**Hand-over note: bench sealer for microplates**

The customer runs a screening lab. Two people press adhesive film onto microplates by hand, and badly rolled edges dry out the outer wells. They want a bench machine that takes film from a roll, presses it onto a plate and cuts it off. A person or a robot loads it. We expect to sell 80 a year.

**What it must take**
- Plates to ANSI/SLAS, 127.76 x 85.48 mm, 12 to 40 mm high. They are lowered straight in, with gripper fingers up to 70 mm wide on the long sides.
- A sealed plate comes back to the loading end or leaves at the far end.
- Film on a liner, 78 mm wide, on 76.2 mm cores. A full roll is 150 mm across and weighs about 1 kg.
- Spent liner goes onto the lab's notched card cores: 44.5 mm bore, 50 mm outside, 86 mm long.

**What it must do**
- Press the film down with 30 to 50 N, as the film maker asks.
- Let the user shift the film at least 2.5 mm each way across the plate.
- Stand a 50 N push or pull in any direction on the outer end of the roll's holder.
- Where hands thread the film, leave no opening over 8 mm towards the cutter.

**Where it stands**
- A bay 650 mm wide, 570 mm deep and 460 mm high, full roll included. Plugs may stick out behind.
- At most 22 kg.
- 100 to 240 V mains through an IEC inlet. There is no compressed air.
- Own keypad, a 9-way RS-232 socket, and a 25-way socket for the lab's outside keypad.
- Wiped daily with 70% ethanol.

**Our side**
It will be built by our instrument shop, which works in sheet and machined metal. At this volume there is no money for moulds, and the shop cannot grind rubber.

**Design reasoning**

**One sealing height for every plate**

The plates differ by 28 mm in height, yet the film must always be pressed with 30 to 50 N. A sprung roller could swallow the difference. With the springs I choose below, though, 28 mm at the roller would add about 120 N. So the roller stays at one height and something else adjusts.

Moving the head would carry the roll, cutter and film path along with it. I raise the track's deck instead. Four jack screws would need a chain to keep them in step. One acetal bar with two sloping slots does the same job: each slot rises 35 mm over 60 mm and lifts a cross pin under the deck. An M10 x 1.5 screw draws the bar along in 40 turns. Its lead angle of 3 degrees is well under the friction angle, so it holds its setting. Four stainless posts in 30 mm bronze bushes keep the deck level.

The roller's underside is 172 mm above the bench and the nest floor travels from 128 to 163. With the plate set 1 mm high, so that it lifts the roller, that takes plates from 10 to 45 mm.

**Layout**

The nest is 156 mm long. It must carry a plate clear of the cabinet at one end and clear of the head's top plate at the other, which takes a stroke of 356 mm and a track 559 mm long. With its height knob the track measures 575 mm, so it cannot run front to back in a 570 mm bay. It crosses in front of a cabinet 225 mm wide, with the head over the track and the reels above that.

The nest's pocket is 128.4 x 86.2 mm with a 1 mm lead-in, and its long sides are open for 94 mm to a gripper. A stepper of 0.5 N m drives it by belt. On a pulley of 6.4 mm pitch radius that is 78 N at standstill, against an estimated 20 N of drag.

**Pressing without air**

The roller sits in a yoke, 68 mm from its pivot, and two springs push at 42 mm. Each has 5.6 N/mm and is pressed 5.5 mm, so the roller starts with 2 x 5.6 x 5.5 x 42/68 = 38 N. With the plate 1 mm high it is 42 N.

To lift the roller, a solenoid would have to hold about 100 N for as long as the roller is up, and would heat. A gear motor with a 1 mm eccentric needs about 100 N mm and rests at either dead centre without current. It pushes the yoke's tail 36 mm behind the pivot, which raises the roller 3.8 mm.

The shop cannot grind rubber, so the roller's sleeve is soft polyurethane tube, cut to length and bonded to a turned core. Its softness takes up small errors of its own and of the plate.

**Getting film off its liner**

A vacuum belt could carry the film's free end, but with no air on site it would need a pump of its own. I use the film's stiffness. The liner is pulled sharply round a peel bar with a 0.3 mm land, and the film runs straight on, down a fluted PTFE-coated guard to the roller.

The take-up motor pulls the liner. Its turns are a poor measure of length: when the spool has grown from 50 to 60 mm, one turn draws a fifth more. So the liner runs over a 16 mm idler with a 32-pole magnet, which gives 16 x 3.14 / 32 = 1.6 mm per pole, and the carriage follows that count. A felt clutch guards the web. I estimate that it slips at 480 N mm, or 19 N on a bare core.

The whole reel unit slides on two pins. An M6 screw shifts it 3 mm each way, and a spring of about 32 N at mid-travel takes out the thread's play.

**Cutting a loose end**

The film hangs free, so the cut cannot rely on tension. A wheel knife of 20 mm would have to park beyond both edges, about 118 mm in all, and the head is 100 mm between its walls. I choose a shear. The blade's edge slants 5 mm over its 98 mm, lies on the counter blade's rails and moves 10 mm, so it passes the fixed edge by 1 to 6 mm. It cuts 87 mm of width; the film needs 78 + 6 = 84 mm.

The two return springs reach 24 N, and I allow 15 N for film and friction. At 5 mm of eccentricity that is about 195 N mm before cam friction, from a motor of 700 N mm. At 35 rpm a cut takes 1.7 s.

**Making it at 80 a year**

Without moulds, the flat plates are laser-cut 6061 aluminium, drilled, tapped and anodised. Covers are bent 5052 sheet, powder coated. Blocks, the yoke and the acetal nest are milled, with round inside corners. Spindles, deck posts and cams are turned from 303 stainless, which stands ethanol uncoated. The blades are 420 stainless, laser-cut, hardened and ground.

I buy the stepper, three like gear motors, bearings, belt, 24 V supply, fused inlet with switch, sensors, display and keypad. The gear motors take screws only 3 mm deep, so the cam motors' heads are sunk 0.5 mm and stock M3 x 10 screws enter 2.5 mm.

**Order of assembly**

The track's base, end blocks and rear wall come first, joined to the cabinet's base and bulkhead. The wedge bar goes in, then the deck, built aside with rods, carriage and belt. The head is built on the bulkhead: motors, peel bar, cams, yoke, front cheek, top with cutter, roller, and last the guard with both blades. The wired rear panel follows, then the track's front wall, pod, cover and reel unit.

**Check against the brief**

- Bay: met. 575 wide, 510 deep, and 418 high with a 150 mm roll, in 650 x 570 x 460.
- Mass: met, about 18.7 kg summed over the pieces, and at most 19.7 kg with a full roll, of 22 kg.
- Plates: met, 10 to 45 mm high, and they can leave at either end. At the far end a full roll overhangs the plate by 26 mm, about 113 mm above it, and the reel bracket by 2 mm, about 51 mm above it, so a robot must lift a little and then move out.
- Gripper: met at 70 mm. The plate sits 9 mm off the nest's middle, so an 80 mm opening about the nest's middle would take fingers of 62 mm at most. The opening therefore reaches 40 mm past the plate's middle towards the loading end, which gives 2 x 40 = 80 mm, and 54 mm the other way. The plate sensor looks in through that longer part, so at the loading end its bracket stands 5 mm to the side of a 70 mm finger.
- Roll and liner core: met, but a full roll clears the reel slide by only 1 mm.
- Force: not shown yet. By calculation it is 40 to 47 N, of the 30 to 50 N asked, while the plate is set 0.5 to 2 mm above the roller's underside, which is less than two turns of the knob. Any lower, and the cam carries part of the springs' push. A guard 5.5 mm above the roller's underside would let in plates at 61 N, and the yoke's lowered tail would then catch them. So the guard ends 2 mm above it and stops plates set any higher (38 + 2 x 4.3 = 47 N). Sealed plates return 0.7 mm clear of the tail, which sinks when the cam lifts the roller. The force must still be measured, as the springs' rate is only calculated. A rate a tenth higher would give 51 N at the highest setting, and softer springs would have to go in. The M10 screws over them can only add force, as the springs are 10.2 mm wide and already bear on the head's top plate. Against too low a setting, an aluminium gauge block for each type of plate is to come in the box, 47.5 mm less the plate's height. It isn't in the model yet and must be drawn before release. It stands on the end block above the knob, and the user lowers the deck onto it, which leaves the plate 1 mm high. Without the block the user must set the height with care.
- Film shift: met, 3 mm each way against 2.5 mm. At full shift 2 mm of the film's edge lies beyond the 80 mm roller and is not pressed; the wells of a 96-well plate end 5 mm inside the roller's end.
- 50 N on the roll's holder: open. The worst push on the hub's end slants forward and down, 142 mm from where the two 8 mm steel pins leave their block. With 33 N of reel unit and roll, which hang off centre, it gives about 100 MPa in the more loaded pin, if both share the bending. But the slide's bores are 8.04 and 8.2 mm, so the closer pin may take nearly all of it: 50 x 142 / 50 = 142 MPa from the push alone, where soft stainless yields from about 205 MPa. Either the sharing is worked out, weight included, or hardened pins go in before release. A push to the rear can move the unit 0.4 mm against its spring.
- Openings at the threading side: met, about 5.5 mm at most, where 8 mm is allowed.
- Guarding of the cams: missed. The head's left end and its underside are open to the cams, which can crush a finger. Fixed covers must keep hands off both cams. Plates pass 0.7 mm under the yoke's lowered tail, so no cover fits below it; how the covers clear the yoke and the plates has to be worked out, and a risk assessment must confirm them.
- Mains, sockets, keypad and no air: met.
- Ethanol: to be tested on the polyurethane sleeve and on two bonds at the pod. Bare keypad and display openings would let it into the pod, so a self-adhesive membrane keypad and a bonded window of 1 mm PET close them. The metals and acetal are chosen for it.
- No moulds, no rubber grinding: met.

The film's path, the peel and the clutch's slip also need a test on real film. Two compromises remain: 40 turns for the full height range is slow, and the feed sensor's lead passes the reel plate in a sleeve through a countersunk hole without a grommet.

**Bare cams**

The model that follows has no covers over its cams. That holds up its release, because the cams can hurt someone.

design.py (build123d, millimetres) builds the pieces and their assembly, and ends with product, the parts list, where each made piece names the folder of its shop programs. Its other words: bodies: what moves as one, the first standing still; joins: how the copies of a body hold; joints: a tree, each at 0 in the pose drawn; stops: copies that meet at the end of a range; loops: pins that close a linkage; couples: gears, screws, belts and cables; followers: pushed along until they touch; springs: their two ends; order: each copy with the way it comes from, and how far; show: about six seconds of the product at work; along: threaded on before the wire is fixed; yearly: how many are made in a year; spec: the ratings, loads, sizes and flows of such a product; harnesses: wires and cables with their ends, holds and runs, cut to length. Part 1 of 4:

FILE: design.py
"""Automated adhesive microplate sealer. The rear panel faces -y; the track and the head stand in front, at +y."""
from math import atan2, cos, degrees, hypot, radians, sin, tan

from build123d import *


UP, DOWN, FRONT, REAR, RIGHT, LEFT = (0, 0, 1), (0, 0, -1), (0, 1, 0), (0, -1, 0), (1, 0, 0), (-1, 0, 0)
ABOVE, BELOW, CUT = (Align.CENTER, Align.CENTER, Align.MIN), (Align.CENTER, Align.CENTER, Align.MAX), Mode.SUBTRACT


def grid(us, vs):
    return [(u, v) for u in us for v in vs]


def pair(half, middle=0):
    return middle - half, middle + half


# Screws
PITCH = {2.5: 0.45, 3: 0.5, 3.5: 0.6, 4: 0.7, 5: 0.8, 6: 1, 8: 1.25, 10: 1.5, 16: 1.5, 20: 1.5}
CLEAR = {2.5: 2.9, 3: 3.4, 3.5: 3.9, 4: 4.5, 5: 5.5, 6: 6.6}
CAP, BUTTON, PAN, GRUB, SUNK, SLOTTED = "ISO4762", "ISO7380", "ISO7045", "ISO4026", "countersunk screw ISO 7046", "slotted screw ISO 1580"
HEADS = {CAP: {3: (5.5, 3), 4: (7, 4), 5: (8.5, 5)}, BUTTON: {3: (5.7, 1.65), 5: (9.5, 2.75)}, PAN: {2.5: (5, 2.1), 3: (5.6, 2.4), 4: (8, 3.1)}, SLOTTED: {3: (6, 1.8)}}
SUNK_HEAD = {3: 5.5, 3.5: 7.3, 4: 8.4, 5: 9.3, 6: 11.3}
SINK = {3: 6.3, 3.5: 8.2, 4: 9.4, 5: 10.4, 6: 12.6}  # ISO 15065

# Fits
PRESS, DOWEL_PRESS, KNOB_SHAFT = 0.04, 0.03, 5.95  # a sintered bush and a dowel over their seats, a shaft in a knob
PIN_SEAT = {d: d - DOWEL_PRESS for d in (4, 6, 8)}
PIN_OUT, PIN_IN, BALL_OUT = 2.3, 0.8, 0.9  # a spring plunger's stroke, how far it is pressed in, and a ball plunger's stroke

# Cabinet
CAB_W, CAB_D, CAB_H, CORNER, COVER_T, BASE_T, PANEL_T = 225, 350, 224, 3, 1.5, 6, 3
BULK_T = 8
CAB_X, CAB_TOP, BULK_Y = CAB_W / 2 - COVER_T, CAB_H - COVER_T, CAB_D - BULK_T
TIE_BARS, TIE_W, TIE_H, TIE_PITCH = [(-86.5, 114.5), (101, 166)], 12, 30, 19
TIE_HOLES = [(x, z) for x, middle in TIE_BARS for z in pair(TIE_PITCH / 2, middle)]
SHELF_HOLES, RATING, RATING_HOLES = grid((-106, 66.5), (171, 209)), (101.6, 50.8, 0.8), grid(pair(47.5), pair(22.2))
RATING_Z, LABEL, LABEL_AT = 192.5, (44, 76, 0.2), (-79.5, 183)
RATING_SEATS = [(x, z + RATING_Z) for x, z in RATING_HOLES]
INLET, INLET_HOLES, ROCKER_Z = (-75, 47.5), grid(pair(20), [-2]), 12.5
ROCKER_OUT, ROCKER_TILT = 4, 9
ROCKER_PIVOT, POLES, POLE_STEM, POLE_PLUNGER = (2, 14), grid([0], pair(3)), (4, 8), (2.4, 4.5)  # inside the mains switch
CONTACT, CONTACT_TILT, CONTACT_ROOM = (10, 3, 0.5), 12, (-9, -4.5)
FAN, FAN_S, FAN_HOLES = (41.5, 62.5), 92, grid(pair(41.25), pair(41.25))
BUZZER, BUZZER_D = (35, 139.5), 28
SERIAL, REMOTE = (-40, 149.5, 9, 25), (-40, 124.5, 25, 47.04)  # x, z, ways and post pitch of the D-sub sockets, IEC 60807-3
JACK_HOLES = [(u, z) for x, z, _, span in (SERIAL, REMOTE) for u in pair(span / 2, x)]
SUPPLY_HOLES, CUPS, CUP_Z = grid([-33.5], (18.5, 73)), [(-87, 35), (101, 48)], 221
SOCKET, SOCKET_NOTCH, SOCKET_SCREWS = (86, 329), (73, 99, 308), grid([105], (316, 336))
SOCKET_END = CAB_X - CORNER  # the block ends before the cover's bend
SHEET_T, SHELF_Z, BOARD, BOARD_AT, STANDOFF = 2, 159, (140, 100, 1.6), (-4, 80), 8
BOARD_HOLES = grid((-65, 0, 65), pair(45))
SUPPLY, SUPPLY_FEET, EARTH, CHASSIS_EARTH, LUG_T = (-45, 80, 58), grid(pair(52.5), pair(38.5)), (178, 40), (-85, 255), 0.8
COVER_EARTH, LOCK_T, CLINCH_D = (325, 25), 0.5, 4.75
BULK_FEET, CLEAT_Y, CLEAT, COVER_HOLES = (-90, 0, 90), 60, (12, 30, 15), (22, 208)
JOINT_HOLES, SOCKET_HOLES = grid(pair(95), (25, 80)), grid((79, 97), [217])
TRACK_PORT, HEAD_PORT, POD_PORT, PORT_D = (45, 28), (-53, 207), (-55, 203), 14

# Track: y from its middle
TRACK_Y, TRACK_L, TRACK_W, LIP, FLOOR, WALL_T, WALL_X, WALL_TOP = 400, 559, 100, 5, 12, 3, 276, 92.5
INSIDE = TRACK_W / 2 - WALL_T
END_HOLES, FOOT_HOLES = grid(pair(264.5), [62.5]), grid((-228.6, -152.4, 152.4, 228.6), [8.5])
DRAIN_X, DRAIN_W, DRAIN_Z = -207, 12, 2
END_T, END_FOOT, END_STEP, END_SCREWS = 43, 15, 42, pair(30)
POSTS, POST_D, POST_SEAT, POST_L, BUSH_D = grid(pair(244), pair(28)), 10, 8, 90, 14
DECK_Z, DECK_T, DECK_X, DECK_Y, SLOT = 95, 10, 274.5, (-46, 60), (496, 8)
DECK_TOP, STRIP_T, STRIP_HOLES = DECK_Z + DECK_T, 3, (-268, -90, 90, 268)
STOP_X, STOP, STOP_HOLES = 262, (12, 56, 4), pair(19)
APRON_Y, APRON_DROP, APRON_HOLES = (49, 74), 58, grid((-180, -60, 60, 180), [55])
KNOB_Z, KNOB_D, KNOB_T, KNOB_HUB, KNOB_BORE = 53, 40, 11, 7, 13
LIFT, WEDGE_RUN, WEDGE_T, WEDGE_PLAY, GROOVE, FOLLOWERS, FOLLOWER_Z, FOLLOWER_D, FOLLOWER_TIP = 35, 60, 12, 0.2, 2, pair(90), 24, 8, 6
NUT_X, NUT_L, NUT_SEAT, NUT_HOLES = -164, 20, 30, (-14, -6)
ROD_Y, ROD_Z, ROD_D, BLOCK_X, BLOCK, BLOCK_HOLES, CHEEK_HOLES = 13, 83, 10, 223, (14, 84, 22), pair(24), (79, 89)
CHEEK_T, CHEEK_Y, PULLEY_X, PULLEY_Z, BELT_Y, BELT_R, BELT_T = 4, 42, 195, 64, -26.5, 6.11, 0.64
STEPPER_HOLES, TAKE_UP = grid(pair(15.5), pair(15.5)), (-4, 2)  # NEMA 17, and how far it slides to fit and tension the belt
SHUTTLE, SHUTTLE_Z, FIN_T, FIN_TOP, FIN_HOLES, CLAMP_HOLES = (70, 70, 20), PULLEY_Z + BELT_R + BELT_T + 2, 6, 109, (-28, 0, 28), pair(5)
NEST, NEST_Z, NEST_FLOOR, NEST_X, NEST_GAP = (156, 94, 27), 106, 22, 137, (-45, 49)
POCKET, POCKET_X, LEAD_IN, RELIEF_D = (128.4, 86.2), 9, 1, 4  # SBS nest for an ANSI/SLAS 1 plate
TRAVEL = STOP_X - STOP[0] / 2 - NEST[0] / 2
DRIVE_BOX, DRIVE_BOX_AT = (74, 65, 45.5), (195, 303, 63.5)
MOUNT, MOUNT_X, MOUNT_HOLES, MOUNT_SIDE = (10, 45, 30), 164.5, pair(10), (-15, -35)
HOME, SENSOR_HOLES = (150, 76), pair(6, -5)
EYE_X, EYE_Z, EYE_T, EYE_FEET, EYE_HOLES = 137, 168, 13, (70, 85), grid(pair(6), [-8])

# Head: y from the track's middle
HEAD_TOP, TOP_T, TOP_X, HEAD_Y, FACE_T = 224.5, 6, (-100, 55), 50, 8
CEILING, TOP_NOTCH = HEAD_TOP - TOP_T, (TOP_X[0] - 0.5, TOP_X[1] + 0.5)
TOP_HOLES, TOP_SUNK = grid((-93, -2, 30), pair(HEAD_Y + FACE_T / 2)), 0.25  # the heads lie clear under the reel bracket
PIVOT_X, ROLLER_X, ROLLER_Z, ROLLER_D, ROLLER_L, CORE_D, AXLE_D = -44, 24, 184, 24, 80, 17, 6
BEARING_SEAT, SPACER = (12.99, 5), (6.4, 8, ROLLER_L - 10.4)  # for two 686 ball bearings
YOKE_T, YOKE_Y, ARM_Y, TAIL_Y, YOKE_EDGE, AXLE_SLOT, SPRINGS, SPRING_SEAT = 14, 48.8, 41.15, 24, 9, 6.04, grid([-2], pair(35)), 5
SWING, SWING_ARM = 5, 48  # the yoke meets its stop pins before the roller meets the blade
CAM_X, CAM_D, CAM_SEAT, CAM_HUB, CAM_OFF = -80, 24, (12.01, 6), (15.5, 13), 1  # an eccentric that carries a 6901 ball bearing
CAM_Z = ROLLER_Z + YOKE_T / 2 + CAM_D / 2 - CAM_OFF
CUT_X, CUT_CAM, STROKE, CAM_BORE, CAM_SCREW = -26, (21, 20), 10, 8, 4
COUPLING, COUPLING_Y, COUPLING_SCREW, MOTOR_BUSH, CHEEK_BUSH = (11.96, 20), 6.5, 12, 16, 12
CAMS = grid((CAM_X, CUT_X), [CAM_Z])
GEAR_HOLES, GEAR_DEPTH, GEAR_BOSS = grid(pair(13.4), (0.75, -14.75)) + grid([0], (-22.5, 8.5)), 3, (12, 6)  # M3 threads and boss of a 37 mm gear motor, from its shaft
CAM_MOTOR_HOLES, WINDER_MOTOR_HOLES = GEAR_HOLES[::2], GEAR_HOLES[:4]  # a cam motor's three screws keep clear of the yoke's pivot
CAM_SUNK = 0.5  # their heads lie so deep that stock screws grip and stop short of the gears
TAPE_X, PEEL, PEEL_Z, PEEL_LEAN, PEEL_LAND, PEEL_R = 53, (20, 10), 208.5, 30, 0.3, 3  # the peel bar aims the film under the roller
PEEL_HOLES, WEB_GAP = grid(pair(4, TAPE_X + 12), [PEEL_Z + PEEL[1] / 2]), 3
HOLDER_X, HOLDER, HOLDER_Z, GUIDE, GUIDE_Z, GUIDE_Y, GUIDE_BORE, GUIDE_HOLES, GUIDE_L = 11, (14, 85, 11.5), 206, (20, 56, 17.5), 212, 21, 6.2, pair(12), 50
TAPPET_W, TAPPET_PLAY, TAPPET_FOOT, TAPPET_Z, TAPPET_SCREW = 12, 0.5, 8, (196, 204.5, 213.5), 209.5
BLADE_X, BLADE_TIPS, BLADE_Y, BLADE_Z, BLADE_T, BLADE_BEVEL, BLADE_PINS = 12, (43, 48), 49, 203.2, 1.8, 30, grid([18], pair(33))
ANVIL_X, ANVIL_EDGE, ANVIL_T, RAIL_Y, ANVIL_HOLES, PLUNGERS = (20, 70), 52, 2.8, 43.5, grid([63.5], (-32, 0, 32)), grid([38], pair(46))
GUARD_X, GUARD_Z, GUARD_LEAN, GUARD_LAND, GUARD_FOOT = (36, ANVIL_X[1]), (174, BLADE_Z - ANVIL_T), 35, 1, (11, 8)  # it stops plates set over 2 mm high
GUARD_HOLES, FLUTE, FLUTES = [grid([x], pair(6, 189)) for x in (75.5, 62)], (8, 1), range(-35, 36, 10)
LIFT_SENSOR, PARK_SENSOR = (CAM_X, -8), (3, 212)
POD_X, POD_Z, POD_D, POD_LEAN, POD_END, POD_FEET, POD_SCREW = (-122, 46), (150, 217), 40, 12, 6, (166, 198), 12
DISPLAY_X, DISPLAY_HOLES, WINDOW, KEYPAD_X, KEYPAD, KEY, KEY_PITCH = -2, grid(pair(37.5), pair(15.5)), (73, 24, 1), -79, (70, 56, 1.2), 9, 12

# Reel unit: x and z from the supply hub's axis, y from the reel plate's rear face
HUB = (-56, 346, 343)
REEL_X, REEL_Z, REEL_T, REEL_R = (-45, 141.5), (-92, 55), 6, 10
BRIDGE, BRIDGE_Z, BRIDGE_PINS, BRIDGE_HOLES, BRAKE_Z = (64, 18, 36), -8.5, grid(pair(22.4), [0]), grid(pair(27.5), [-8]), -17
ALIGN_Z, ALIGN, ALIGN_PINS, SHIFT, KNOB_Y = -83, (62, 13, 19), pair(20), 3, -21.75
ANGLE_W, ANGLE_T, ANGLE_TOP, ANGLE_FEET = 102, 3, 271, grid(pair(34), (14, 32))
SLIDE, SLIDE_HOLES, SLIDE_BORES, ALIGN_HOLES, ALIGN_SEAT = (76, 18, 14), pair(32), (8.04, 8.2), pair(10.5), 9.2
ALIGN_WAY, ALIGN_WELL, ALIGN_COLLAR, ALIGN_WASHER = 10.5, (9.8, 8), (10, 2), (12, 1)  # the align spring's room in plate and slide, and what takes its thrust
WINDER, WINDER_BOX, WINDER_BOX_Z, WINDER_BLOCK, WINDER_HOLES = (112.5, 19), (49, 101.5, 56), 12, (47, 31.5, 52), grid((-28, -7), [-12])
WINDER_TAIL, WINDER_SCREW = GEAR_BOSS[1] + 1 - WINDER_BLOCK[1], -19.5  # the winder shaft's rear end and its set screw
IDLER, SPARE, CABLE_SLOT = (119.5, -63.5), (109.7, -63.5), (7.5, 9)
TAPE_W, TAPE_Y, HUB_D, HUB_L, FLANGE_D, NOSE, SPINDLE_L, FELT_T = 78, 15, 76, 70, 90, 20, 100, 2  # the hub takes a 3 inch tape core
ROLL_D, SPOOL_D, SPOOL_L, SPOOL_Y, SPOOL_WELL, SPOOL_DOG, SPOOL_BALL, LINER_CORE = 83, 44.2, 82, 13, 22, 5, 45, (44.5, 50, 86)  # a 1 3/4 inch card core
IDLER_D, IDLER_CORE, IDLER_Y, IDLER_L, MAGNET, FEED_T = 16, 13, 7.7, 87, (12, 4), 5
FEED_SENSOR = IDLER[0], IDLER[1] + IDLER_D / 2 + 16.5
CABLE_WAY = WINDER[0] - WINDER_BOX[0] / 2 + CABLE_SLOT[0], WINDER_BOX_Z - WINDER_BOX[2] / 2 + CABLE_SLOT[1]

# Coil springs: wire, outside, active coils, free and fitted length
COILS = {"Roller spring": (1.4, 10.2, 10, 38, CEILING - ROLLER_Z - YOKE_T / 2 + SPRING_SEAT), "Return spring": (0.7, 8, 14, 48, GUIDE_L - GUIDE[0]),
         "Brake spring": (0.8, 7.6, 6, 17.5, 15), "Clutch spring": (1.8, 14.5, 3.5, 23.5, 16),
         "Align spring": (1.1, 9.4, 8, 27, SHIFT + REEL_T + ALIGN_WELL[1]), "Rocker spring": (0.3, 2.2, 8, 7.5, 5.5)}

# Wiring: the nets on the board's plugs, and each tie mount's seat, place, face and way of its bundle
PLUGS = {"J1": "VIN GND", "J2": "A1 A2 B1 B2", "J3": "+24V GND HOME", "J4": "+24V CAM +24V CUT +24V GND LIFT +24V GND PARK +5V GND SDA SCL",
         "J5": "+24V WIND +24V GND PLATE +24V GND FEED", "J6": "+24V GND +24V BEEP TXD RXD GND KEY_5V KEY_DATA KEY_CLOCK"}
TIE_MOUNT = (12.7, 12.7, 3.2)
TIE_MOUNTS = [("Supply bracket-1", (SUPPLY[0] - SHEET_T, 115, 55), LEFT, FRONT), ("Board shelf-1", (55, 60, SHELF_Z), DOWN, LEFT), ("Board shelf-1", (0, 60, SHELF_Z), DOWN, LEFT),
              ("Bulkhead-1", (TRACK_PORT[0], BULK_Y, 85), REAR, DOWN), ("Track base-1", (70, 378, FLOOR), UP, RIGHT), ("Track base-1", (110, 378, FLOOR), UP, RIGHT),
              ("Head top-1", (POD_PORT[0], TRACK_Y - 5, CEILING), DOWN, FRONT), ("Supply bracket-1", (SUPPLY[0], 170, 100), RIGHT, UP),
              ("Supply bracket-1", (SUPPLY[0] - SHEET_T, 100, 78), LEFT, REAR)]


def at(point, way=UP, x=None):
    """A place whose z points along way."""
    return Plane(point, x_dir=x or (FRONT if way in (LEFT, RIGHT) else RIGHT), z_dir=way).location


def on_x(x, points):
    return [(x, y, z) for y, z in points]


def on_y(y, points, about=(0, 0)):
    return [(x + about[0], y, z + about[1]) for x, z in points]


def on_z(z, points, about=(0, 0)):
    return [(x + about[0], y + about[1], z) for x, y in points]


def block(xs, ys, zs, mode=Mode.ADD):
    with Locations((min(xs), min(ys), min(zs))):
        Box(abs(xs[1] - xs[0]), abs(ys[1] - ys[0]), abs(zs[1] - zs[0]), align=Align.MIN, mode=mode)


def drill(points, way, d, depth, sink=0):
    """Holes into a face that looks along way."""
    with Locations(*[at(p, way) for p in points]):
        Cylinder(d / 2, depth, align=BELOW, mode=CUT)
        if sink:
            Cone(d / 2, sink / 2, (sink - d) / 2, align=BELOW, mode=CUT)


def countersink(points, way, m, depth):
    """In thin sheet the hole is wider, so that a land is left."""
    drill(points, way, max(CLEAR[m], round(SINK[m] - 1.4 * depth, 1)), depth, SINK[m])


def tap(points, way, m, depth):
    """Blind threads, drilled three pitches deeper."""
    drill(points, way, m, depth)
    drill(points, way, m - PITCH[m], depth + 3 * PITCH[m])


def folded(corners, t, r):
    """Section of a bent sheet: its outside runs through the corners, anticlockwise."""
    points = [Vector(c) for c in corners]
    inward = [(b - a).normalized().rotate(Axis.Z, 90) for a, b in zip(points, points[1:])]
    inner = [p + (m + n) * (t / (1 + m.dot(n))) for p, m, n in zip(points, inward[:1] + inward, inward + inward[-1:])]
    with BuildSketch() as section:
        Polygon(*points, *inner[::-1], align=None)
        for bends, radius in ((inner[1:-1], r), (points[1:-1], r + t)):
            fillet([section.vertices().sort_by_distance(p)[0] for p in bends], radius)
    return section.sketch


def tray(length, width, height, t, sides):
    """Sheet box, open toward +z, with a wall at each of the sides (degrees from +x); the walls at 90 and 270 close the corners."""
    with BuildPart() as box:
        Box(length - 4 * t, width - 4 * t, t, align=ABOVE)
        for side in sides:
            out, across, gap = (width / 2, length, 0) if side % 180 else (length / 2, width, t + 0.2)
            with BuildSketch(Plane.XZ.rotated((0, 0, side))):
                add(folded([(0, 0), (out, 0), (out, height)], t, t))
            extrude(amount=across / 2 - 2 * t, both=True)
            with Locations(Rot(0, 0, side)):
                block((out - t, out), pair(across / 2 - gap), (2 * t, height))
    return box.part


def turned(*steps, start=0, edge=0.4):
    """A round piece along z from its steps (diameter, length), both ends chamfered."""
    with BuildPart() as piece:
        for d, length in steps:
            with Locations((0, 0, start)):
                Cylinder(d / 2, length, align=ABOVE)
            start += length
        if edge:
            ends = piece.edges().filter_by(GeomType.CIRCLE).group_by(Axis.Z)
            chamfer(ends[0] + ends[-1], edge)
    return piece.part


def ring(bore, *steps, edge=0):
    with BuildPart() as piece:
        add(turned(*steps, edge=edge))
        Hole(bore / 2)
    return piece.part


# Cabinet

def make_cabinet_base():
    with BuildPart() as base:
        block(pair(CAB_X), (0, CAB_D), (0, BASE_T))
        countersink(on_z(0, grid(BULK_FEET, [BULK_Y + BULK_T / 2])), DOWN, 3, BASE_T)
        countersink(on_z(0, grid(pair(CAB_X - CLEAT[0] / 2), pair(9, CLEAT_Y))), DOWN, 3, BASE_T)
        drill(on_z(BASE_T, [CHASSIS_EARTH]), UP, 4, BASE_T)
    return base.part


def upright_plate(t):
    """Outline that the rear panel and the bulkhead share."""
    with BuildPart() as plate:
        block(pair(CAB_X), (0, t), (BASE_T, CAB_TOP))
        fillet(plate.edges().filter_by(Axis.Y).group_by(Axis.Z)[-1], CORNER + 1)
    return plate.part


def make_rear_panel():
    with BuildPart() as panel:
        add(upright_plate(PANEL_T))
        with BuildSketch(Plane.XZ):
            with Locations(*SHELF_HOLES):
                SlotOverall(15, 4, rotation=90)
            with Locations(INLET):
                RectangleRounded(27.5, 52, 1)
            with Locations(FAN):
                Circle(FAN_S / 2 - 2)
            for x, z, _, span in (SERIAL, REMOTE):
                with Locations((x, z)):
                    RectangleRounded(span - 4.5, 11.4, 3)
        extrude(amount=-PANEL_T, mode=CUT)
        drill(on_y(0, [BUZZER]), REAR, BUZZER_D + 0.5, PANEL_T)
        drill(on_y(0, FAN_HOLES, FAN), REAR, CLEAR[3.5], PANEL_T)
        drill(on_y(0, JACK_HOLES + RATING_SEATS) + on_y(0, INLET_HOLES, INLET), REAR, 3, PANEL_T)
        countersink(on_y(0, TIE_HOLES), REAR, 5, PANEL_T)
        countersink(on_y(0, SUPPLY_HOLES), REAR, 3.5, PANEL_T)
    return panel.part


def make_bulkhead():
    with BuildPart() as wall:
        add(upright_plate(BULK_T))
        block(TOP_NOTCH, (0, BULK_T), (CEILING, CAB_TOP), CUT)
        drill(on_y(BULK_T, [TRACK_PORT, HEAD_PORT]), FRONT, PORT_D, BULK_T)
        for points, d in ((CAMS, MOTOR_BUSH), (JOINT_HOLES + GUARD_HOLES[0], 4), (PEEL_HOLES, CLEAR[4]), (PARK_SEATS, 3), ([YOKE_STOP], PIN_SEAT[6])):
            drill(on_y(BULK_T, points), FRONT, d, BULK_T)
        drill([(PIVOT_X, BULK_T, ROLLER_Z)], FRONT, AXLE_D, 4.5)
        countersink(on_y(BULK_T, TIE_HOLES), FRONT, 5, BULK_T)
        countersink(on_y(BULK_T, SOCKET_HOLES), FRONT, 3, BULK_T)
        drill(on_y(BULK_T, GEAR_SEATS), FRONT, CLEAR[3], BULK_T, SINK[3] + 2 * CAM_SUNK)
        tap(on_z(BASE_T, grid(BULK_FEET, [BULK_T / 2])), DOWN, 3, 7.5)
        tap([(x, BULK_T / 2, CEILING) for x, y in TOP_HOLES if y < 0], UP, 3, 9)
        for x, way in ((-CAB_X, LEFT), (CAB_X, RIGHT)):
            tap(on_x(x, grid([BULK_T / 2], COVER_HOLES)), way, 3, 7.5)
    return wall.part


def make_tie_bar():
    with BuildPart() as bar:
        block(pair(TIE_W / 2), (PANEL_T, BULK_Y), pair(TIE_H / 2))
        for y, way in ((PANEL_T, REAR), (BULK_Y, FRONT)):
            tap(on_y(y, grid([0], pair(TIE_PITCH / 2))), way, 5, 14)
        tap([(0, CUPS[1][1], TIE_H / 2)], UP, 4, 9)
    return bar.part


def make_cover():
    with BuildPart() as cover:
        with BuildSketch(Plane.XZ):
            half = [(CAB_W / 2, BASE_T), (CAB_W / 2, CAB_H - CORNER), (CAB_W / 2 - CORNER, CAB_H)]  # each corner takes two hits of the brake
            add(folded(half + [(-x, z) for x, z in half[::-1]], COVER_T, COVER_T))
        extrude(amount=-CAB_D)
        block(SOCKET_NOTCH[:2], (SOCKET_NOTCH[2], CAB_D), (CAB_TOP, CAB_H), CUT)
        block(TOP_NOTCH, (BULK_Y - 0.5, CAB_D), (CAB_TOP, CAB_H), CUT)
        with BuildSketch(Plane.YZ.offset(-CAB_X)):
            with Locations((260, 75)), GridLocations(9, 62, 12, 2):
                SlotOverall(50, 4, rotation=90)  # air inlet
        extrude(amount=-COVER_T, mode=CUT)
        drill(on_z(CAB_H, CUPS), UP, 10.5, COVER_T)
        countersink(on_z(CAB_H, SOCKET_SCREWS), UP, 3, COVER_T)
        drill(on_x(-CAB_W / 2, [COVER_EARTH]), LEFT, 4, COVER_T)
        for x, way in ((-CAB_W / 2, LEFT), (CAB_W / 2, RIGHT)):
            drill(on_x(x, COVER_SEATS), way, 3.8, COVER_T)
    return cover.part


def make_cover_cleat():
    with BuildPart() as cleat:
        Box(*CLEAT, align=ABOVE)
        drill(on_z(0, grid([0], pair(9))), DOWN, 3, CLEAT[2])
        drill([(CLEAT[0] / 2, 0, CLEAT[2] / 2)], RIGHT, 3, CLEAT[0])
    return cleat.part


def make_cup_washer():
    with BuildPart() as cup:
        add(turned((10.2, CAB_H - CUP_Z), (13, 0.6), edge=0))
        countersink([(0, 0, CAB_H - CUP_Z + 0.6)], UP, 4, 5)
    return cup.part


def make_rating_plate():
    with BuildPart() as plate:
        with BuildSketch():
            RectangleRounded(*RATING[:2], 1.5)
        extrude(amount=RATING[2])
        drill(on_z(0, RATING_HOLES), DOWN, 3.2, RATING[2])
    return plate.part


def make_label(width, height, t):
    with BuildPart() as label:
        Box(width, height, t, align=ABOVE)
    return label.part


def make_warning_label():
    return make_label(*LABEL)


def make_dial_label():
    return make_label(32, 14, LABEL[2])


def make_display_window():
    return make_label(*WINDOW)


def make_board_shelf():
    with BuildPart() as shelf:
        with BuildSketch(Plane.YZ.offset(-110)):
            add(folded([(PANEL_T, 220 - SHELF_Z), (PANEL_T, 0), (136, 0)], SHEET_T, SHEET_T))
        extrude(amount=184)
        drill(on_y(PANEL_T, SHELF_HOLES, (0, -SHELF_Z)), REAR, CLEAR[3], SHEET_T)
        drill(on_y(PANEL_T, RATING_SEATS, (0, -SHELF_Z)), REAR, 4.5, SHEET_T)
        drill(on_z(0, BOARD_HOLES, BOARD_AT), DOWN, 4.2, SHEET_T)
        drill(on_z(0, CUPS[:1]), DOWN, CLEAR[4], SHEET_T)
    return shelf.part


def make_supply_bracket():
    with BuildPart() as bracket:
        with BuildSketch(Plane.XY.offset(8)):
            add(folded([(-SHEET_T, 195), (-SHEET_T, PANEL_T), (22, PANEL_T)], SHEET_T, SHEET_T))
        extrude(amount=100)
        drill(on_y(PANEL_T, SUPPLY_HOLES, (-SUPPLY[0], 0)), REAR, CLINCH_D, SHEET_T)
        drill([(0, y + SUPPLY[1], z + SUPPLY[2]) for y, z in SUPPLY_FEET], RIGHT, CLEAR[3], SHEET_T)
        drill(on_x(0, [EARTH]), RIGHT, 4, SHEET_T)
    return bracket.part


def make_socket_block():
    (x, y), (left, right, rear) = SOCKET, SOCKET_NOTCH
    with BuildPart() as mount:
        block((left + 0.5 - x, SOCKET_END - x), (rear + 0.5 - y, BULK_Y - y), (-12, -COVER_T))
        block((left + 0.5 - x, right - 0.5 - x), (rear + 0.5 - y, BULK_Y - y), (-COVER_T, 0))
        drill([(0, 0, 0)], UP, 16, 12)
        drill(on_z(-COVER_T, SOCKET_SCREWS, (-x, -y)), UP, 3, 12, 4)
        tap(on_y(BULK_Y - y, SOCKET_HOLES, (-x, -CAB_H)), FRONT, 3, 5)
    return mount.part


def make_controller_board():
    with BuildPart() as board:
        Box(*BOARD, align=ABOVE)
        drill(on_z(0, BOARD_HOLES), DOWN, 3.2, BOARD[2])
    return board.part


# Track

def make_track_base():
    with BuildPart() as base:
        Box(TRACK_L, TRACK_W, LIP, align=ABOVE)
        block(pair(WALL_X - END_FOOT), pair(INSIDE), (LIP, FLOOR))
        block(pair(WALL_X), pair(WEDGE_T / 2 + WEDGE_PLAY), (FLOOR - GROOVE, FLOOR), CUT)  # guides the wedge bar
        with BuildSketch(Plane.XY.offset(DRAIN_Z)), Locations((DRAIN_X, -TRACK_W / 2)):  # spills run from the groove out under the rear wall
            SlotCenterToCenter(TRACK_W, DRAIN_W, rotation=90)
        extrude(amount=FLOOR, mode=CUT)
        countersink(on_z(0, grid(pair(WALL_X - END_FOOT / 2), END_SCREWS)), DOWN, 4, LIP)
        for y, way in ((-INSIDE, REAR), (INSIDE, FRONT)):
            tap(on_y(y, FOOT_HOLES), way, 3, 8)
    return base.part


def make_front_wall():
    with BuildPart() as wall:
        block(pair(WALL_X), (0, WALL_T), (LIP, WALL_TOP))
        drill(on_y(0, END_HOLES + FOOT_HOLES), REAR, CLEAR[3], WALL_T)
    return wall.part


def make_rear_wall():
    with BuildPart() as wall:
        add(make_front_wall())
        block((MOUNT_X - 7, PULLEY_X + 25), (0, WALL_T), (33, WALL_TOP), CUT)  # the stepper rises in this window
        drill(on_y(0, [TRACK_PORT]), REAR, PORT_D + 2, WALL_T)
        drill(on_y(0, grid([EYE_X], EYE_FEET)), REAR, 3, WALL_T)
        countersink(on_y(WALL_T, JOINT_HOLES), FRONT, 4, WALL_T)
    return wall.part


def make_end_block():
    with BuildPart() as end:
        block((0, END_FOOT), pair(INSIDE), (LIP, WALL_TOP))
        block((0, END_T), pair(INSIDE), (END_STEP, WALL_TOP))
        drill([(WALL_X + x, y, WALL_TOP) for x, y in POSTS[:2]], UP, BUSH_D, WALL_TOP - END_STEP)
        tap(on_z(LIP, grid([END_FOOT / 2], END_SCREWS)), DOWN, 4, 12)
        for y, way in ((-INSIDE, REAR), (INSIDE, FRONT)):
            tap(on_y(y, END_HOLES[:1], (WALL_X, 0)), way, 3, 8)
    return end.part


def make_knob_end_block():
    with BuildPart() as end:
        add(make_end_block())
        drill([(0, 0, KNOB_Z)], LEFT, BUSH_D, END_T)
        drill([(0, 0, KNOB_Z)], LEFT, 21, 4)
    return end.part


def make_height_screw():
    with BuildPart() as screw:
        add(turned((KNOB_SHAFT, KNOB_BORE), (18, 4), (11.95, END_T - 2.7), (9, 1.15), (11.95, 2.55), (10, 87), start=-KNOB_BORE))
    return screw.part


def make_wedge_bar():
    low, top, (first, second) = FLOOR - GROOVE, FOLLOWER_Z + LIFT + 10, FOLLOWERS
    hump = [(WEDGE_RUN + 14, NUT_SEAT), (WEDGE_RUN + 14, top), (WEDGE_RUN - 10, top), (-12, top - LIFT - 1), (-12, NUT_SEAT)]
    with BuildPart() as bar:
        with BuildSketch(Plane.XZ) as side:
            Polygon((NUT_X - 20, low), (second + hump[0][0], low), *[(second + u, z) for u, z in hump[1:4]], (second - 17, NUT_SEAT),
                    *[(first + u, z) for u, z in hump[:4]], (first - 17, NUT_SEAT), (NUT_X - 20, NUT_SEAT), align=None)
            fillet([v for v in side.vertices() if abs(v.Y - NUT_SEAT) < 0.01 and v.X > NUT_X], 6)
            with Locations(*[(x + WEDGE_RUN / 2, FOLLOWER_Z + LIFT / 2) for x in FOLLOWERS]):
                SlotCenterToCenter(hypot(WEDGE_RUN, LIFT), FOLLOWER_D + 0.1, rotation=degrees(atan2(LIFT, WEDGE_RUN)), mode=CUT)
        extrude(amount=WEDGE_T / 2, both=True)
        tap(on_z(NUT_SEAT, grid(NUT_HOLES, [0]), (NUT_X, 0)), UP, 4, 12)
    return bar.part


def make_wedge_nut():
    with BuildPart() as nut:
        block((-19, 0), pair(8), (0, 6))
        block((0, NUT_L), pair(8), (0, KNOB_Z - NUT_SEAT + 9))
        drill([(0, 0, KNOB_Z - NUT_SEAT)], LEFT, 10, NUT_L)
        drill(on_z(0, grid(NUT_HOLES, [0])), DOWN, CLEAR[4], 6)
    return nut.part


def make_deck():
    with BuildPart() as deck:
        block(pair(DECK_X), DECK_Y, (0, DECK_T))
        with BuildSketch():
            SlotOverall(*SLOT)
        extrude(amount=DECK_T, mode=CUT)
        drill(on_z(DECK_T, POSTS), UP, POST_SEAT, DECK_T)
        drill(on_z(DECK_T, STOP_SEATS + APRON_HOLES), UP, 3, DECK_T)
        countersink(on_z(DECK_T, grid(pair(BLOCK_X), BLOCK_HOLES)), UP, 4, DECK_T)
        tap(on_y(DECK_Y[0], grid(STRIP_HOLES, [DECK_T / 2])), REAR, 3, 8)
        for (x, y), edge, way in zip(POSTS, DECK_Y * 2, (REAR, FRONT) * 2):
            drill([(x, edge, DECK_T / 2)], way, 4, abs(edge - y))
            if way == FRONT:
                drill([(x, edge, DECK_T / 2)], way, CLEAR[4], 14)
    return deck.part


def make_deck_post():
    return turned((POST_SEAT - 0.02, DECK_T), (POST_D - 0.06, POST_L - DECK_T))


def make_follower_pin():
    return turned((FOLLOWER_TIP - 0.03, CHEEK_T), (FOLLOWER_D - 0.03, 2 * CHEEK_Y - 0.75), (6, 0.75), (FOLLOWER_D - 0.03, CHEEK_T))


def make_deck_strip():
    with BuildPart() as strip:
        block(pair(DECK_X), (0, STRIP_T), pair(DECK_T / 2))
        countersink(on_y(0, grid(STRIP_HOLES, [0])), REAR, 3, STRIP_T)
        drill([(x, 0, 0) for x, _ in POSTS[::2]], REAR, CLEAR[4], STRIP_T)
    return strip.part


def make_end_stop():
    with BuildPart() as stop:
        Box(*STOP, align=ABOVE)
        drill(on_z(0, grid([0], STOP_HOLES)), DOWN, CLEAR[3], STOP[2])
    return stop.part


def make_apron():
    with BuildPart() as apron:
        with BuildSketch(Plane.YZ):
            add(folded([(APRON_Y[1], -APRON_DROP), (APRON_Y[1], COVER_T), (APRON_Y[0], COVER_T)], COVER_T, 3))
        extrude(amount=DECK_X, both=True)
        drill(on_z(0, APRON_HOLES), DOWN, CLEAR[3], COVER_T)
    return apron.part


def make_rod_block():
    z = ROD_Z - DECK_Z
    with BuildPart() as end:
        Box(*BLOCK, align=BELOW)
        drill(on_x(BLOCK[0] / 2, grid(pair(ROD_Y), [z])), RIGHT, ROD_D, BLOCK[0])
        drill(on_z(-BLOCK[2], grid([0], pair(ROD_Y))), DOWN, 4, BLOCK[2] + z)
        tap(on_z(0, grid([0], BLOCK_HOLES)), UP, 4, 11)
        for y, way in ((-CHEEK_Y, REAR), (CHEEK_Y, FRONT)):
            tap(on_y(y, grid([0], CHEEK_HOLES), (0, -DECK_Z)), way, 4, 9)
    return end.part


def deck_cheek(pin):
    with BuildPart() as cheek:
        block(pair(BLOCK_X + BLOCK[0] / 2), (0, CHEEK_T), (52, DECK_Z))
        for x in FOLLOWERS:
            block(pair(12, x), (0, CHEEK_T), (FOLLOWER_Z - 9, 52))
        drill(on_y(0, grid(FOLLOWERS, [FOLLOWER_Z])), REAR, pin, CHEEK_T)
        countersink(on_y(0, grid(pair(BLOCK_X), CHEEK_HOLES)), REAR, 4, CHEEK_T)
    return cheek.part


def make_front_cheek():
    with BuildPart() as cheek:
        add(deck_cheek(FOLLOWER_D))
        drill([(x - PULLEY_X, 0, PULLEY_Z + 4) for x, _ in STEPPER_HOLES[::2]], REAR, 12, CHEEK_T)  # a ball-end key passes under the rods to the stepper's upper screws
    return cheek.part


def make_rear_cheek():
    with BuildPart() as cheek:
        add(deck_cheek(FOLLOWER_TIP))
        block((MOUNT_X - 8, BLOCK_X + BLOCK[0] / 2), (0, CHEEK_T), (PULLEY_Z - 21, 52))
        with BuildSketch(Plane.XZ):  # slots to tension the belt
            with Locations((PULLEY_X + sum(TAKE_UP) / 2, PULLEY_Z)):
                SlotCenterToCenter(TAKE_UP[1] - TAKE_UP[0], 22.3)
                with Locations(*STEPPER_HOLES):
                    SlotCenterToCenter(TAKE_UP[1] - TAKE_UP[0], CLEAR[3])
        extrude(amount=-CHEEK_T, mode=CUT)
        countersink([(-PULLEY_X, 0, PULLEY_Z)], REAR, 4, CHEEK_T)
        drill(on_y(0, grid([MOUNT_X], MOUNT_HOLES), (0, PULLEY_Z)), REAR, CLEAR[3], CHEEK_T)
        drill(on_y(0, grid([0], SENSOR_HOLES), HOME), REAR, 3, CHEEK_T)
    return cheek.part


def make_shuttle():
    top = FIN_TOP - SHUTTLE_Z
    with BuildPart() as shuttle:
        Box(*SHUTTLE, align=ABOVE)
        Box(SHUTTLE[0], FIN_T, top, align=ABOVE)
        drill(on_x(SHUTTLE[0] / 2, grid(pair(ROD_Y), [ROD_Z - SHUTTLE_Z])), RIGHT, BUSH_D, SHUTTLE[0])
        tap(on_z(top, grid(FIN_HOLES, [0])), UP, 3, 8)
        tap(on_z(0, grid([0], CLAMP_HOLES), (0, BELT_Y)), DOWN, 3, 4.5)
    return shuttle.part


def make_belt_clamp():
    with BuildPart() as clamp:
        Box(16, 17, SHEET_T, align=ABOVE)
        drill(on_z(0, grid([0], CLAMP_HOLES)), DOWN, CLEAR[3], SHEET_T)
    return clamp.part


def make_idler_stud():
    with BuildPart() as stud:
        add(turned((10, CHEEK_Y + BELT_Y - 4.6), (4.97, 9.2), (4, 0.75), (4.97, 1.5)))
        tap([(0, 0, 0)], DOWN, 4, 7.2)
    return stud.part


def make_nest():
    with BuildPart() as nest:
        Box(*NEST, align=ABOVE)
        block(pair(POCKET[0] / 2, POCKET_X), pair(POCKET[1] / 2), (NEST_FLOOR, NEST[2]), CUT)
        with BuildSketch(Plane.XY.offset(NEST[2] - LEAD_IN)), Locations((POCKET_X, 0)):
            Rectangle(*POCKET)
        extrude(amount=LEAD_IN, taper=-45, mode=CUT)
        drill(on_z(NEST[2], grid(pair(POCKET[0] / 2, POCKET_X), pair(POCKET[1] / 2))), UP, RELIEF_D, NEST[2] - NEST_FLOOR)
        block(NEST_GAP, pair(NEST[1] / 2), (NEST_FLOOR - 4, NEST[2]), CUT)  # open to a gripper and to the plate sensor
        block(pair(NEST[0] / 2), pair(FIN_T / 2 + 0.05), (0, FIN_TOP - NEST_Z), CUT)
        drill(on_z(NEST_FLOOR - 4, grid(FIN_HOLES, [0])), UP, CLEAR[3], NEST_FLOOR)
        drill(on_z(NEST_FLOOR - 4, grid(FIN_HOLES, [0])), UP, 6.5, 5)
    return nest.part


def make_drive_box():
    with BuildPart() as box:
        add(tray(*DRIVE_BOX, COVER_T, (0, 90, 180, 270)))
        drill([(-DRIVE_BOX[0] / 2, DRIVE_BOX_AT[2] - PULLEY_Z, MOTOR_Y + y - DRIVE_BOX_AT[1]) for y in MOUNT_SIDE], LEFT, CLEAR[3], COVER_T)
    return box.part


def make_box_mount():
    with BuildPart() as mount:
        block(pair(MOUNT[0] / 2), (-MOUNT[1], 0), pair(MOUNT[2] / 2))
        tap(on_y(0, grid([0], MOUNT_HOLES)), FRONT, 3, 7)
        drill(on_x(-MOUNT[0] / 2, grid(MOUNT_SIDE, [0])), LEFT, 3, MOUNT[0])
    return mount.part


def make_sensor_bracket():
    with BuildPart() as bracket:
        block(pair(10), (-WALL_T, 0), (EYE_FEET[0] - 8 - EYE_Z, 10))
        fillet(bracket.edges().filter_by(Axis.Y), 2)
        drill([(0, 0, 0)], FRONT, 8, WALL_T)
        drill(on_y(0, EYE_HOLES), FRONT, 3, WALL_T)
        drill(on_y(0, grid([0], EYE_FEET), (0, -EYE_Z)), FRONT, CLEAR[3], WALL_T)
    return bracket.part


# Head

def make_head_top():
    with BuildPart() as top:
        block(TOP_X, (-HEAD_Y - BULK_T, HEAD_Y + FACE_T), (-TOP_T, 0))
        drill(on_z(0, TOP_HOLES + GUIDE_SEATS), UP, CLEAR[3], TOP_T, SINK[3] + 2 * TOP_SUNK)
        for points, d in ((SPRINGS, 10), (PLUNGERS, 5), (LIFT_SEATS, 3)):
            drill(on_z(0, points), UP, d, TOP_T)
        drill(on_z(0, ANGLE_FEET, (HUB[0], HUB[1] - TRACK_Y)), UP, 4, TOP_T)
    return top.part


def make_head_cheek():  # open round the peel bar, so that a loop of tape slides in from the front
    (left, right), low, ledge, nose = POD_X, POD_Z[0], PEEL_Z - WEB_GAP, GUARD_X[1]
    with BuildPart() as cheek:
        with BuildSketch(Plane.XZ) as side:
            Polygon((left, low), (right, low), (right, GUARD_Z[0]), (nose, GUARD_Z[0]), (nose, ledge),
                    (TOP_X[1] - (CEILING - ledge) * tan(radians(PEEL_LEAN)), ledge), (TOP_X[1], CEILING), (left, CEILING), align=None)
            fillet(side.vertices().sort_by(Axis.Y)[:-2], 3)
        extrude(amount=-FACE_T)
        for points, d in (([POD_PORT], PORT_D), (CAMS, CHEEK_BUSH), ([YOKE_STOP], PIN_SEAT[6]), (GUARD_HOLES[1], CLEAR[4])):
            drill(on_y(0, points), REAR, d, FACE_T)
        drill([(PIVOT_X, 0, ROLLER_Z)], REAR, AXLE_D, 4.5)
        countersink(on_y(0, POD_SEATS), REAR, 3, FACE_T)
        tap([(x, FACE_T / 2, CEILING) for x, y in TOP_HOLES if y > 0], UP, 3, 9)
    return cheek.part


def make_roller_yoke():  # the roller drops out of its slots when two set screws are eased
    reach, bar = ROLLER_X - PIVOT_X, pair(YOKE_EDGE, SPRINGS[0][0] - PIVOT_X)
    tail, nose = CAM_X - PIVOT_X - 6, reach + YOKE_EDGE
    with BuildPart() as yoke:
        with BuildSketch() as plan:
            Polygon((tail, -YOKE_Y), (nose, -YOKE_Y), (nose, -ARM_Y), (bar[1], -ARM_Y), (bar[1], ARM_Y), (nose, ARM_Y), (nose, YOKE_Y),
                    (-YOKE_EDGE, YOKE_Y), (-YOKE_EDGE, ARM_Y), (bar[0], ARM_Y), (bar[0], -TAIL_Y), (tail, -TAIL_Y), align=None)
            fillet(plan.vertices().filter_by_position(Axis.X, *bar), 5.5)
        extrude(amount=YOKE_T / 2, both=True)
        drill(on_z(YOKE_T / 2, SPRINGS, (-PIVOT_X, 0)), UP, 10.7, SPRING_SEAT)
        drill([(0, YOKE_Y, 0)], FRONT, 8, 2 * YOKE_Y)
        block(pair(AXLE_SLOT / 2, reach), pair(YOKE_Y), (-YOKE_T / 2, AXLE_D / 2), CUT)
        drill(on_x(nose, grid(pair((YOKE_Y + ARM_Y) / 2), [0])), RIGHT, 3, YOKE_EDGE)
    return yoke.part


def make_roller_core():
    with BuildPart() as core:
        add(ring(11, (CORE_D, ROLLER_L), edge=0.3))
        drill([(0, 0, 0)], DOWN, *BEARING_SEAT)
        drill([(0, 0, ROLLER_L)], UP, *BEARING_SEAT)
    return core.part


def make_roller_sleeve():  # 40 Shore A: it gives 0.25 mm, and so follows an uneven plate
    return ring(CORE_D, (ROLLER_D, ROLLER_L))


def make_bearing_spacer():
    return ring(SPACER[0], SPACER[1:])


def make_cam_spindle():  # it runs in a bush in each wall, so that the gear motor bears only torque
    with BuildPart() as spindle:
        add(turned(COUPLING, (CAM_BORE - 0.04, BULK_T + 2 * HEAD_Y + FACE_T - 0.5 - COUPLING_Y - COUPLING[1])))
        drill([(0, 0, 0)], DOWN, 6, 15.5)
        drill([(0, -COUPLING[0] / 2, COUPLING_SCREW)], REAR, 3, COUPLING[0] / 2)
    return spindle.part


def eccentric(off, *steps):
    d, length = steps[-1][0], sum(step[1] for step in steps)
    with BuildPart() as cam:
        add(turned(*steps, edge=0.3))
        drill([(0, off, 0)], DOWN, CAM_BORE, length)
        drill([(0, -d / 2, length - CAM_SCREW)], REAR, 4, d / 2 + off)
    return cam.part


def make_lift_cam():
    return eccentric(CAM_OFF, CAM_SEAT, CAM_HUB)


def make_cutter_cam():
    return eccentric(STROKE / 2, CUT_CAM)

def make_peel_bar():
    wide, high = PEEL
    with BuildPart() as bar:
        with BuildSketch(Plane.XZ.offset(HEAD_Y)) as section:
            Polygon((0, 0), (wide, 0), (wide, high), ((high - PEEL_LAND) * tan(radians(PEEL_LEAN)), high), (0, PEEL_LAND), align=None)
            fillet(section.vertices().sort_by_distance((wide, 0))[0], PEEL_R)
        extrude(amount=-2 * HEAD_Y - FACE_T)
        tap(on_y(-HEAD_Y, PEEL_HOLES, (-TAPE_X, -PEEL_Z)), REAR, 4, 9.5)
    return bar.part


def make_cutter_guide():
    with BuildPart() as guide:
        Box(*GUIDE, align=BELOW)
        drill(on_x(GUIDE[0] / 2, grid(pair(GUIDE_Y), [GUIDE_Z - CEILING])), RIGHT, GUIDE_BORE, GUIDE[0])
        block(pair(GUIDE[0] / 2), pair(TAPPET_W / 2 + TAPPET_PLAY), (-GUIDE[2], TAPPET_Z[2] + TAPPET_PLAY - CEILING), CUT)
        tap(on_z(0, grid([0], GUIDE_HOLES)), UP, 3, 11)
    return guide.part


def make_blade_holder():  # its two pins push the blade, which floats under it
    with BuildPart() as holder:
        block((0, HOLDER[0]), pair(HOLDER[1] / 2), (0, HOLDER[2]))
        drill(on_x(0, grid(pair(GUIDE_Y), [GUIDE_Z - HOLDER_Z])), LEFT, 5, HOLDER[0])
        drill([(0, 0, TAPPET_SCREW - HOLDER_Z)], LEFT, CLEAR[4], HOLDER[0])
        drill(on_z(0, BLADE_PINS, (-HOLDER_X, 0)), DOWN, PIN_SEAT[4], HOLDER[2])
    return holder.part


def make_tappet():
    heel, (toe, low, top) = CUT_X + (CUT_CAM[0] - STROKE) / 2 - HOLDER_X, [z - TAPPET_SCREW for z in TAPPET_Z]
    with BuildPart() as tappet:
        block((heel, 0), pair(TAPPET_W / 2), (low, top))
        block((heel, heel + TAPPET_FOOT), pair(TAPPET_W / 2), (toe, top))
        tap([(0, 0, 0)], RIGHT, 4, 12.5)
    return tappet.part


def blade_blank(stock=0):
    with BuildPart() as blank:
        with BuildSketch(Plane.XY.offset(-stock)):
            Polygon((0, -BLADE_Y), *BLADE_EDGE, (0, BLADE_Y), align=None)
        extrude(amount=BLADE_T + 2 * stock)
        drill(on_z(-stock, BLADE_PINS, (-BLADE_X, 0)), DOWN, 4.2, BLADE_T + 2 * stock)
    return blank.part


def make_blade():  # its slanted edge shears the film against the counter blade, one point at a time
    along = Vector(BLADE_EDGE[1]) - Vector(BLADE_EDGE[0])
    with BuildPart() as blade:
        add(blade_blank())
        split(bisect_by=Plane(BLADE_EDGE[0], x_dir=along, z_dir=Vector(UP).rotate(Axis((0, 0, 0), along), BLADE_BEVEL)), keep=Keep.BOTTOM)
    return blade.part


def make_counter_blade(stock=0):  # the blade lies on its two rails, which are ground level with the edge
    with BuildPart() as anvil:
        block([x - ANVIL_EDGE for x in ANVIL_X], pair(BLADE_Y), (-ANVIL_T - stock, stock))
        with BuildSketch(), Locations((-stock, 0)):
            RectangleRounded(ANVIL_EDGE, 2 * RAIL_Y, 1, align=(Align.MAX, Align.CENTER))
        extrude(amount=2 * ANVIL_T, both=True, mode=CUT)
        drill(on_z(stock, ANVIL_HOLES, (-ANVIL_EDGE, 0)), UP, CLEAR[3], 2 * ANVIL_T, SINK[3] + 2 * stock)
    return anvil.part


def make_blade_guard():  # its fluted non-stick face leads the film's end round the roller, and leaves no gap for a finger
    wide, high = GUARD_X[1] - GUARD_X[0], GUARD_Z[1] - GUARD_Z[0]
    corner = -GUARD_X[0], -GUARD_Z[0]
    with BuildPart() as guard:
        with BuildSketch(Plane.XZ):
            Polygon((0, 0), (wide, 0), (wide, high), ((high - GUARD_LAND) * tan(radians(GUARD_LEAN)), high), (0, GUARD_LAND), align=None)
        extrude(amount=HEAD_Y, both=True)
        with Locations(*on_z(GUARD_LAND, grid([0], FLUTES))):
            Box(2 * FLUTE[1], FLUTE[0], 3 * high, rotation=(0, GUARD_LEAN, 0), mode=CUT)
        block((wide, wide + GUARD_FOOT[0]), (-HEAD_Y, GUARD_FOOT[1] - HEAD_Y), (0, high))
        drill(on_y(-HEAD_Y, GUARD_HOLES[0], corner), REAR, CLEAR[4], GUARD_FOOT[1])
        tap(on_y(HEAD_Y, GUARD_HOLES[1], corner), FRONT, 4, 9.5)
        tap(on_z(high, ANVIL_HOLES, (corner[0], 0)), UP, 3, 8)
    return guard.part


def pod_outline(inset=0):
    """Corners of the pod's section, from its lower rear edge."""
    high, lean = POD_Z[1] - POD_Z[0], radians(POD_LEAN)
    return [(0, inset), *[(POD_D - z * tan(lean) - inset / cos(lean), z) for z in (inset, high - inset)], (0, high - inset)]


def make_pod_shell():
    with BuildPart() as shell:
        with BuildSketch(Plane.YZ.offset(POD_X[0])):
            add(folded(pod_outline(), COVER_T, COVER_T))
        extrude(amount=POD_X[1] - POD_X[0])
        with BuildSketch(POD_FACE):
            with Locations((-DISPLAY_X, 0)):
                Rectangle(65, 17)
            with Locations((-KEYPAD_X, 0)):
                RectangleRounded(5 * KEY_PITCH + 1, 4 * KEY_PITCH + 1, 1)
            with Locations(*POD_UNIT_HOLES):
                Circle(CLEAR[2.5] / 2)
        extrude(amount=-COVER_T, mode=CUT)
        for z, way in ((0, DOWN), (POD_Z[1] - POD_Z[0], UP)):
            drill(on_z(z, grid(POD_ENDS, [POD_SCREW])), way, CLEAR[3], COVER_T)
    return shell.part


def make_pod_end():
    with BuildPart() as end:
        with BuildSketch(Plane.YZ) as side:
            Polygon(*pod_outline(COVER_T), align=None)
            fillet(side.vertices().sort_by(Axis.X)[2:], 2)
        extrude(amount=POD_END / 2, both=True)
        tap(on_y(0, grid([0], POD_FEET), (0, -POD_Z[0])), REAR, 3, 7)
        for z, way in ((COVER_T, DOWN), (POD_Z[1] - POD_Z[0] - COVER_T, UP)):
            tap([(0, POD_SCREW, z)], way, 3, 8)
    return end.part


# Reel unit

def make_reel_plate():
    with BuildPart() as plate:
        block(REEL_X, (0, REEL_T), REEL_Z)
        fillet(plate.edges().filter_by(Axis.Y), REEL_R)
        for points, d in (([IDLER], CLEAR[6]), ([(0, ALIGN_Z)], ALIGN_WAY), ([SPARE], 5.2), ([WINDER], 13),
                          ([(0, BRAKE_Z)] + grid(ALIGN_PINS, [ALIGN_Z]), 8.5), (BRIDGE_PINS, 6.4), (BRIDGE_HOLES, 3), (grid(SLIDE_HOLES, [ALIGN_Z]), 4)):
            drill(on_y(0, points), REAR, d, REEL_T)
        for d, depth in ((3, 3.75), (3 - PITCH[3], 4.5)):
            drill(on_y(REEL_T, FEED_SEATS), FRONT, d, depth)
        drill(on_y(REEL_T, [CABLE_WAY]), FRONT, 5.2, REEL_T, 8)
        countersink([(0, 0, 0)], REAR, 6, REEL_T)
        countersink(on_y(REEL_T, WINDER_MOTOR_HOLES, WINDER), FRONT, 3, REEL_T)
    return plate.part


def make_reel_bracket():
    y = -SHIFT - ANGLE_T
    with BuildPart() as bracket:
        with BuildSketch(Plane.YZ):
            add(folded([(y, ANGLE_TOP - HEAD_TOP), (y, 0), (40, 0)], ANGLE_T, ANGLE_T))
        extrude(amount=ANGLE_W / 2, both=True)
        for xs, d in ((ALIGN_PINS, 8.3), (ALIGN_HOLES, 4), ([0], CLEAR[6])):
            drill(on_y(y, grid(xs, [HUB[2] + ALIGN_Z - HEAD_TOP])), REAR, d, ANGLE_T)
        drill(on_z(0, ANGLE_FEET), DOWN, CLEAR[4], ANGLE_T)
    return bracket.part


def make_align_block():
    with BuildPart() as mount:
        block(pair(ALIGN[0] / 2), (-ALIGN[1], 0), pair(ALIGN[2] / 2))
        drill(on_y(0, grid(ALIGN_PINS, [0])), FRONT, PIN_SEAT[8], ALIGN[1])
        for d, depth in ((CLEAR[4], ALIGN[1]), (7.5, ALIGN[1] - ALIGN_SEAT)):
            drill(on_y(-ALIGN[1], grid(ALIGN_HOLES, [0])), REAR, d, depth)
        drill([(0, 0, 0)], FRONT, 6.1, ALIGN[1])
        drill([(0, 0, 0)], FRONT, ALIGN_WASHER[0] + 0.5, ALIGN_COLLAR[1] + ALIGN_WASHER[1] + 0.4)
    return mount.part


def make_align_screw():  # a spring round it presses the slide onto its flanks and its collar onto a nylon washer
    return turned((KNOB_SHAFT, KNOB_BORE - KNOB_Y - SHIFT - ANGLE_T - ALIGN_WASHER[1] - ALIGN_COLLAR[1]), ALIGN_COLLAR, (6, 43), start=-KNOB_BORE)
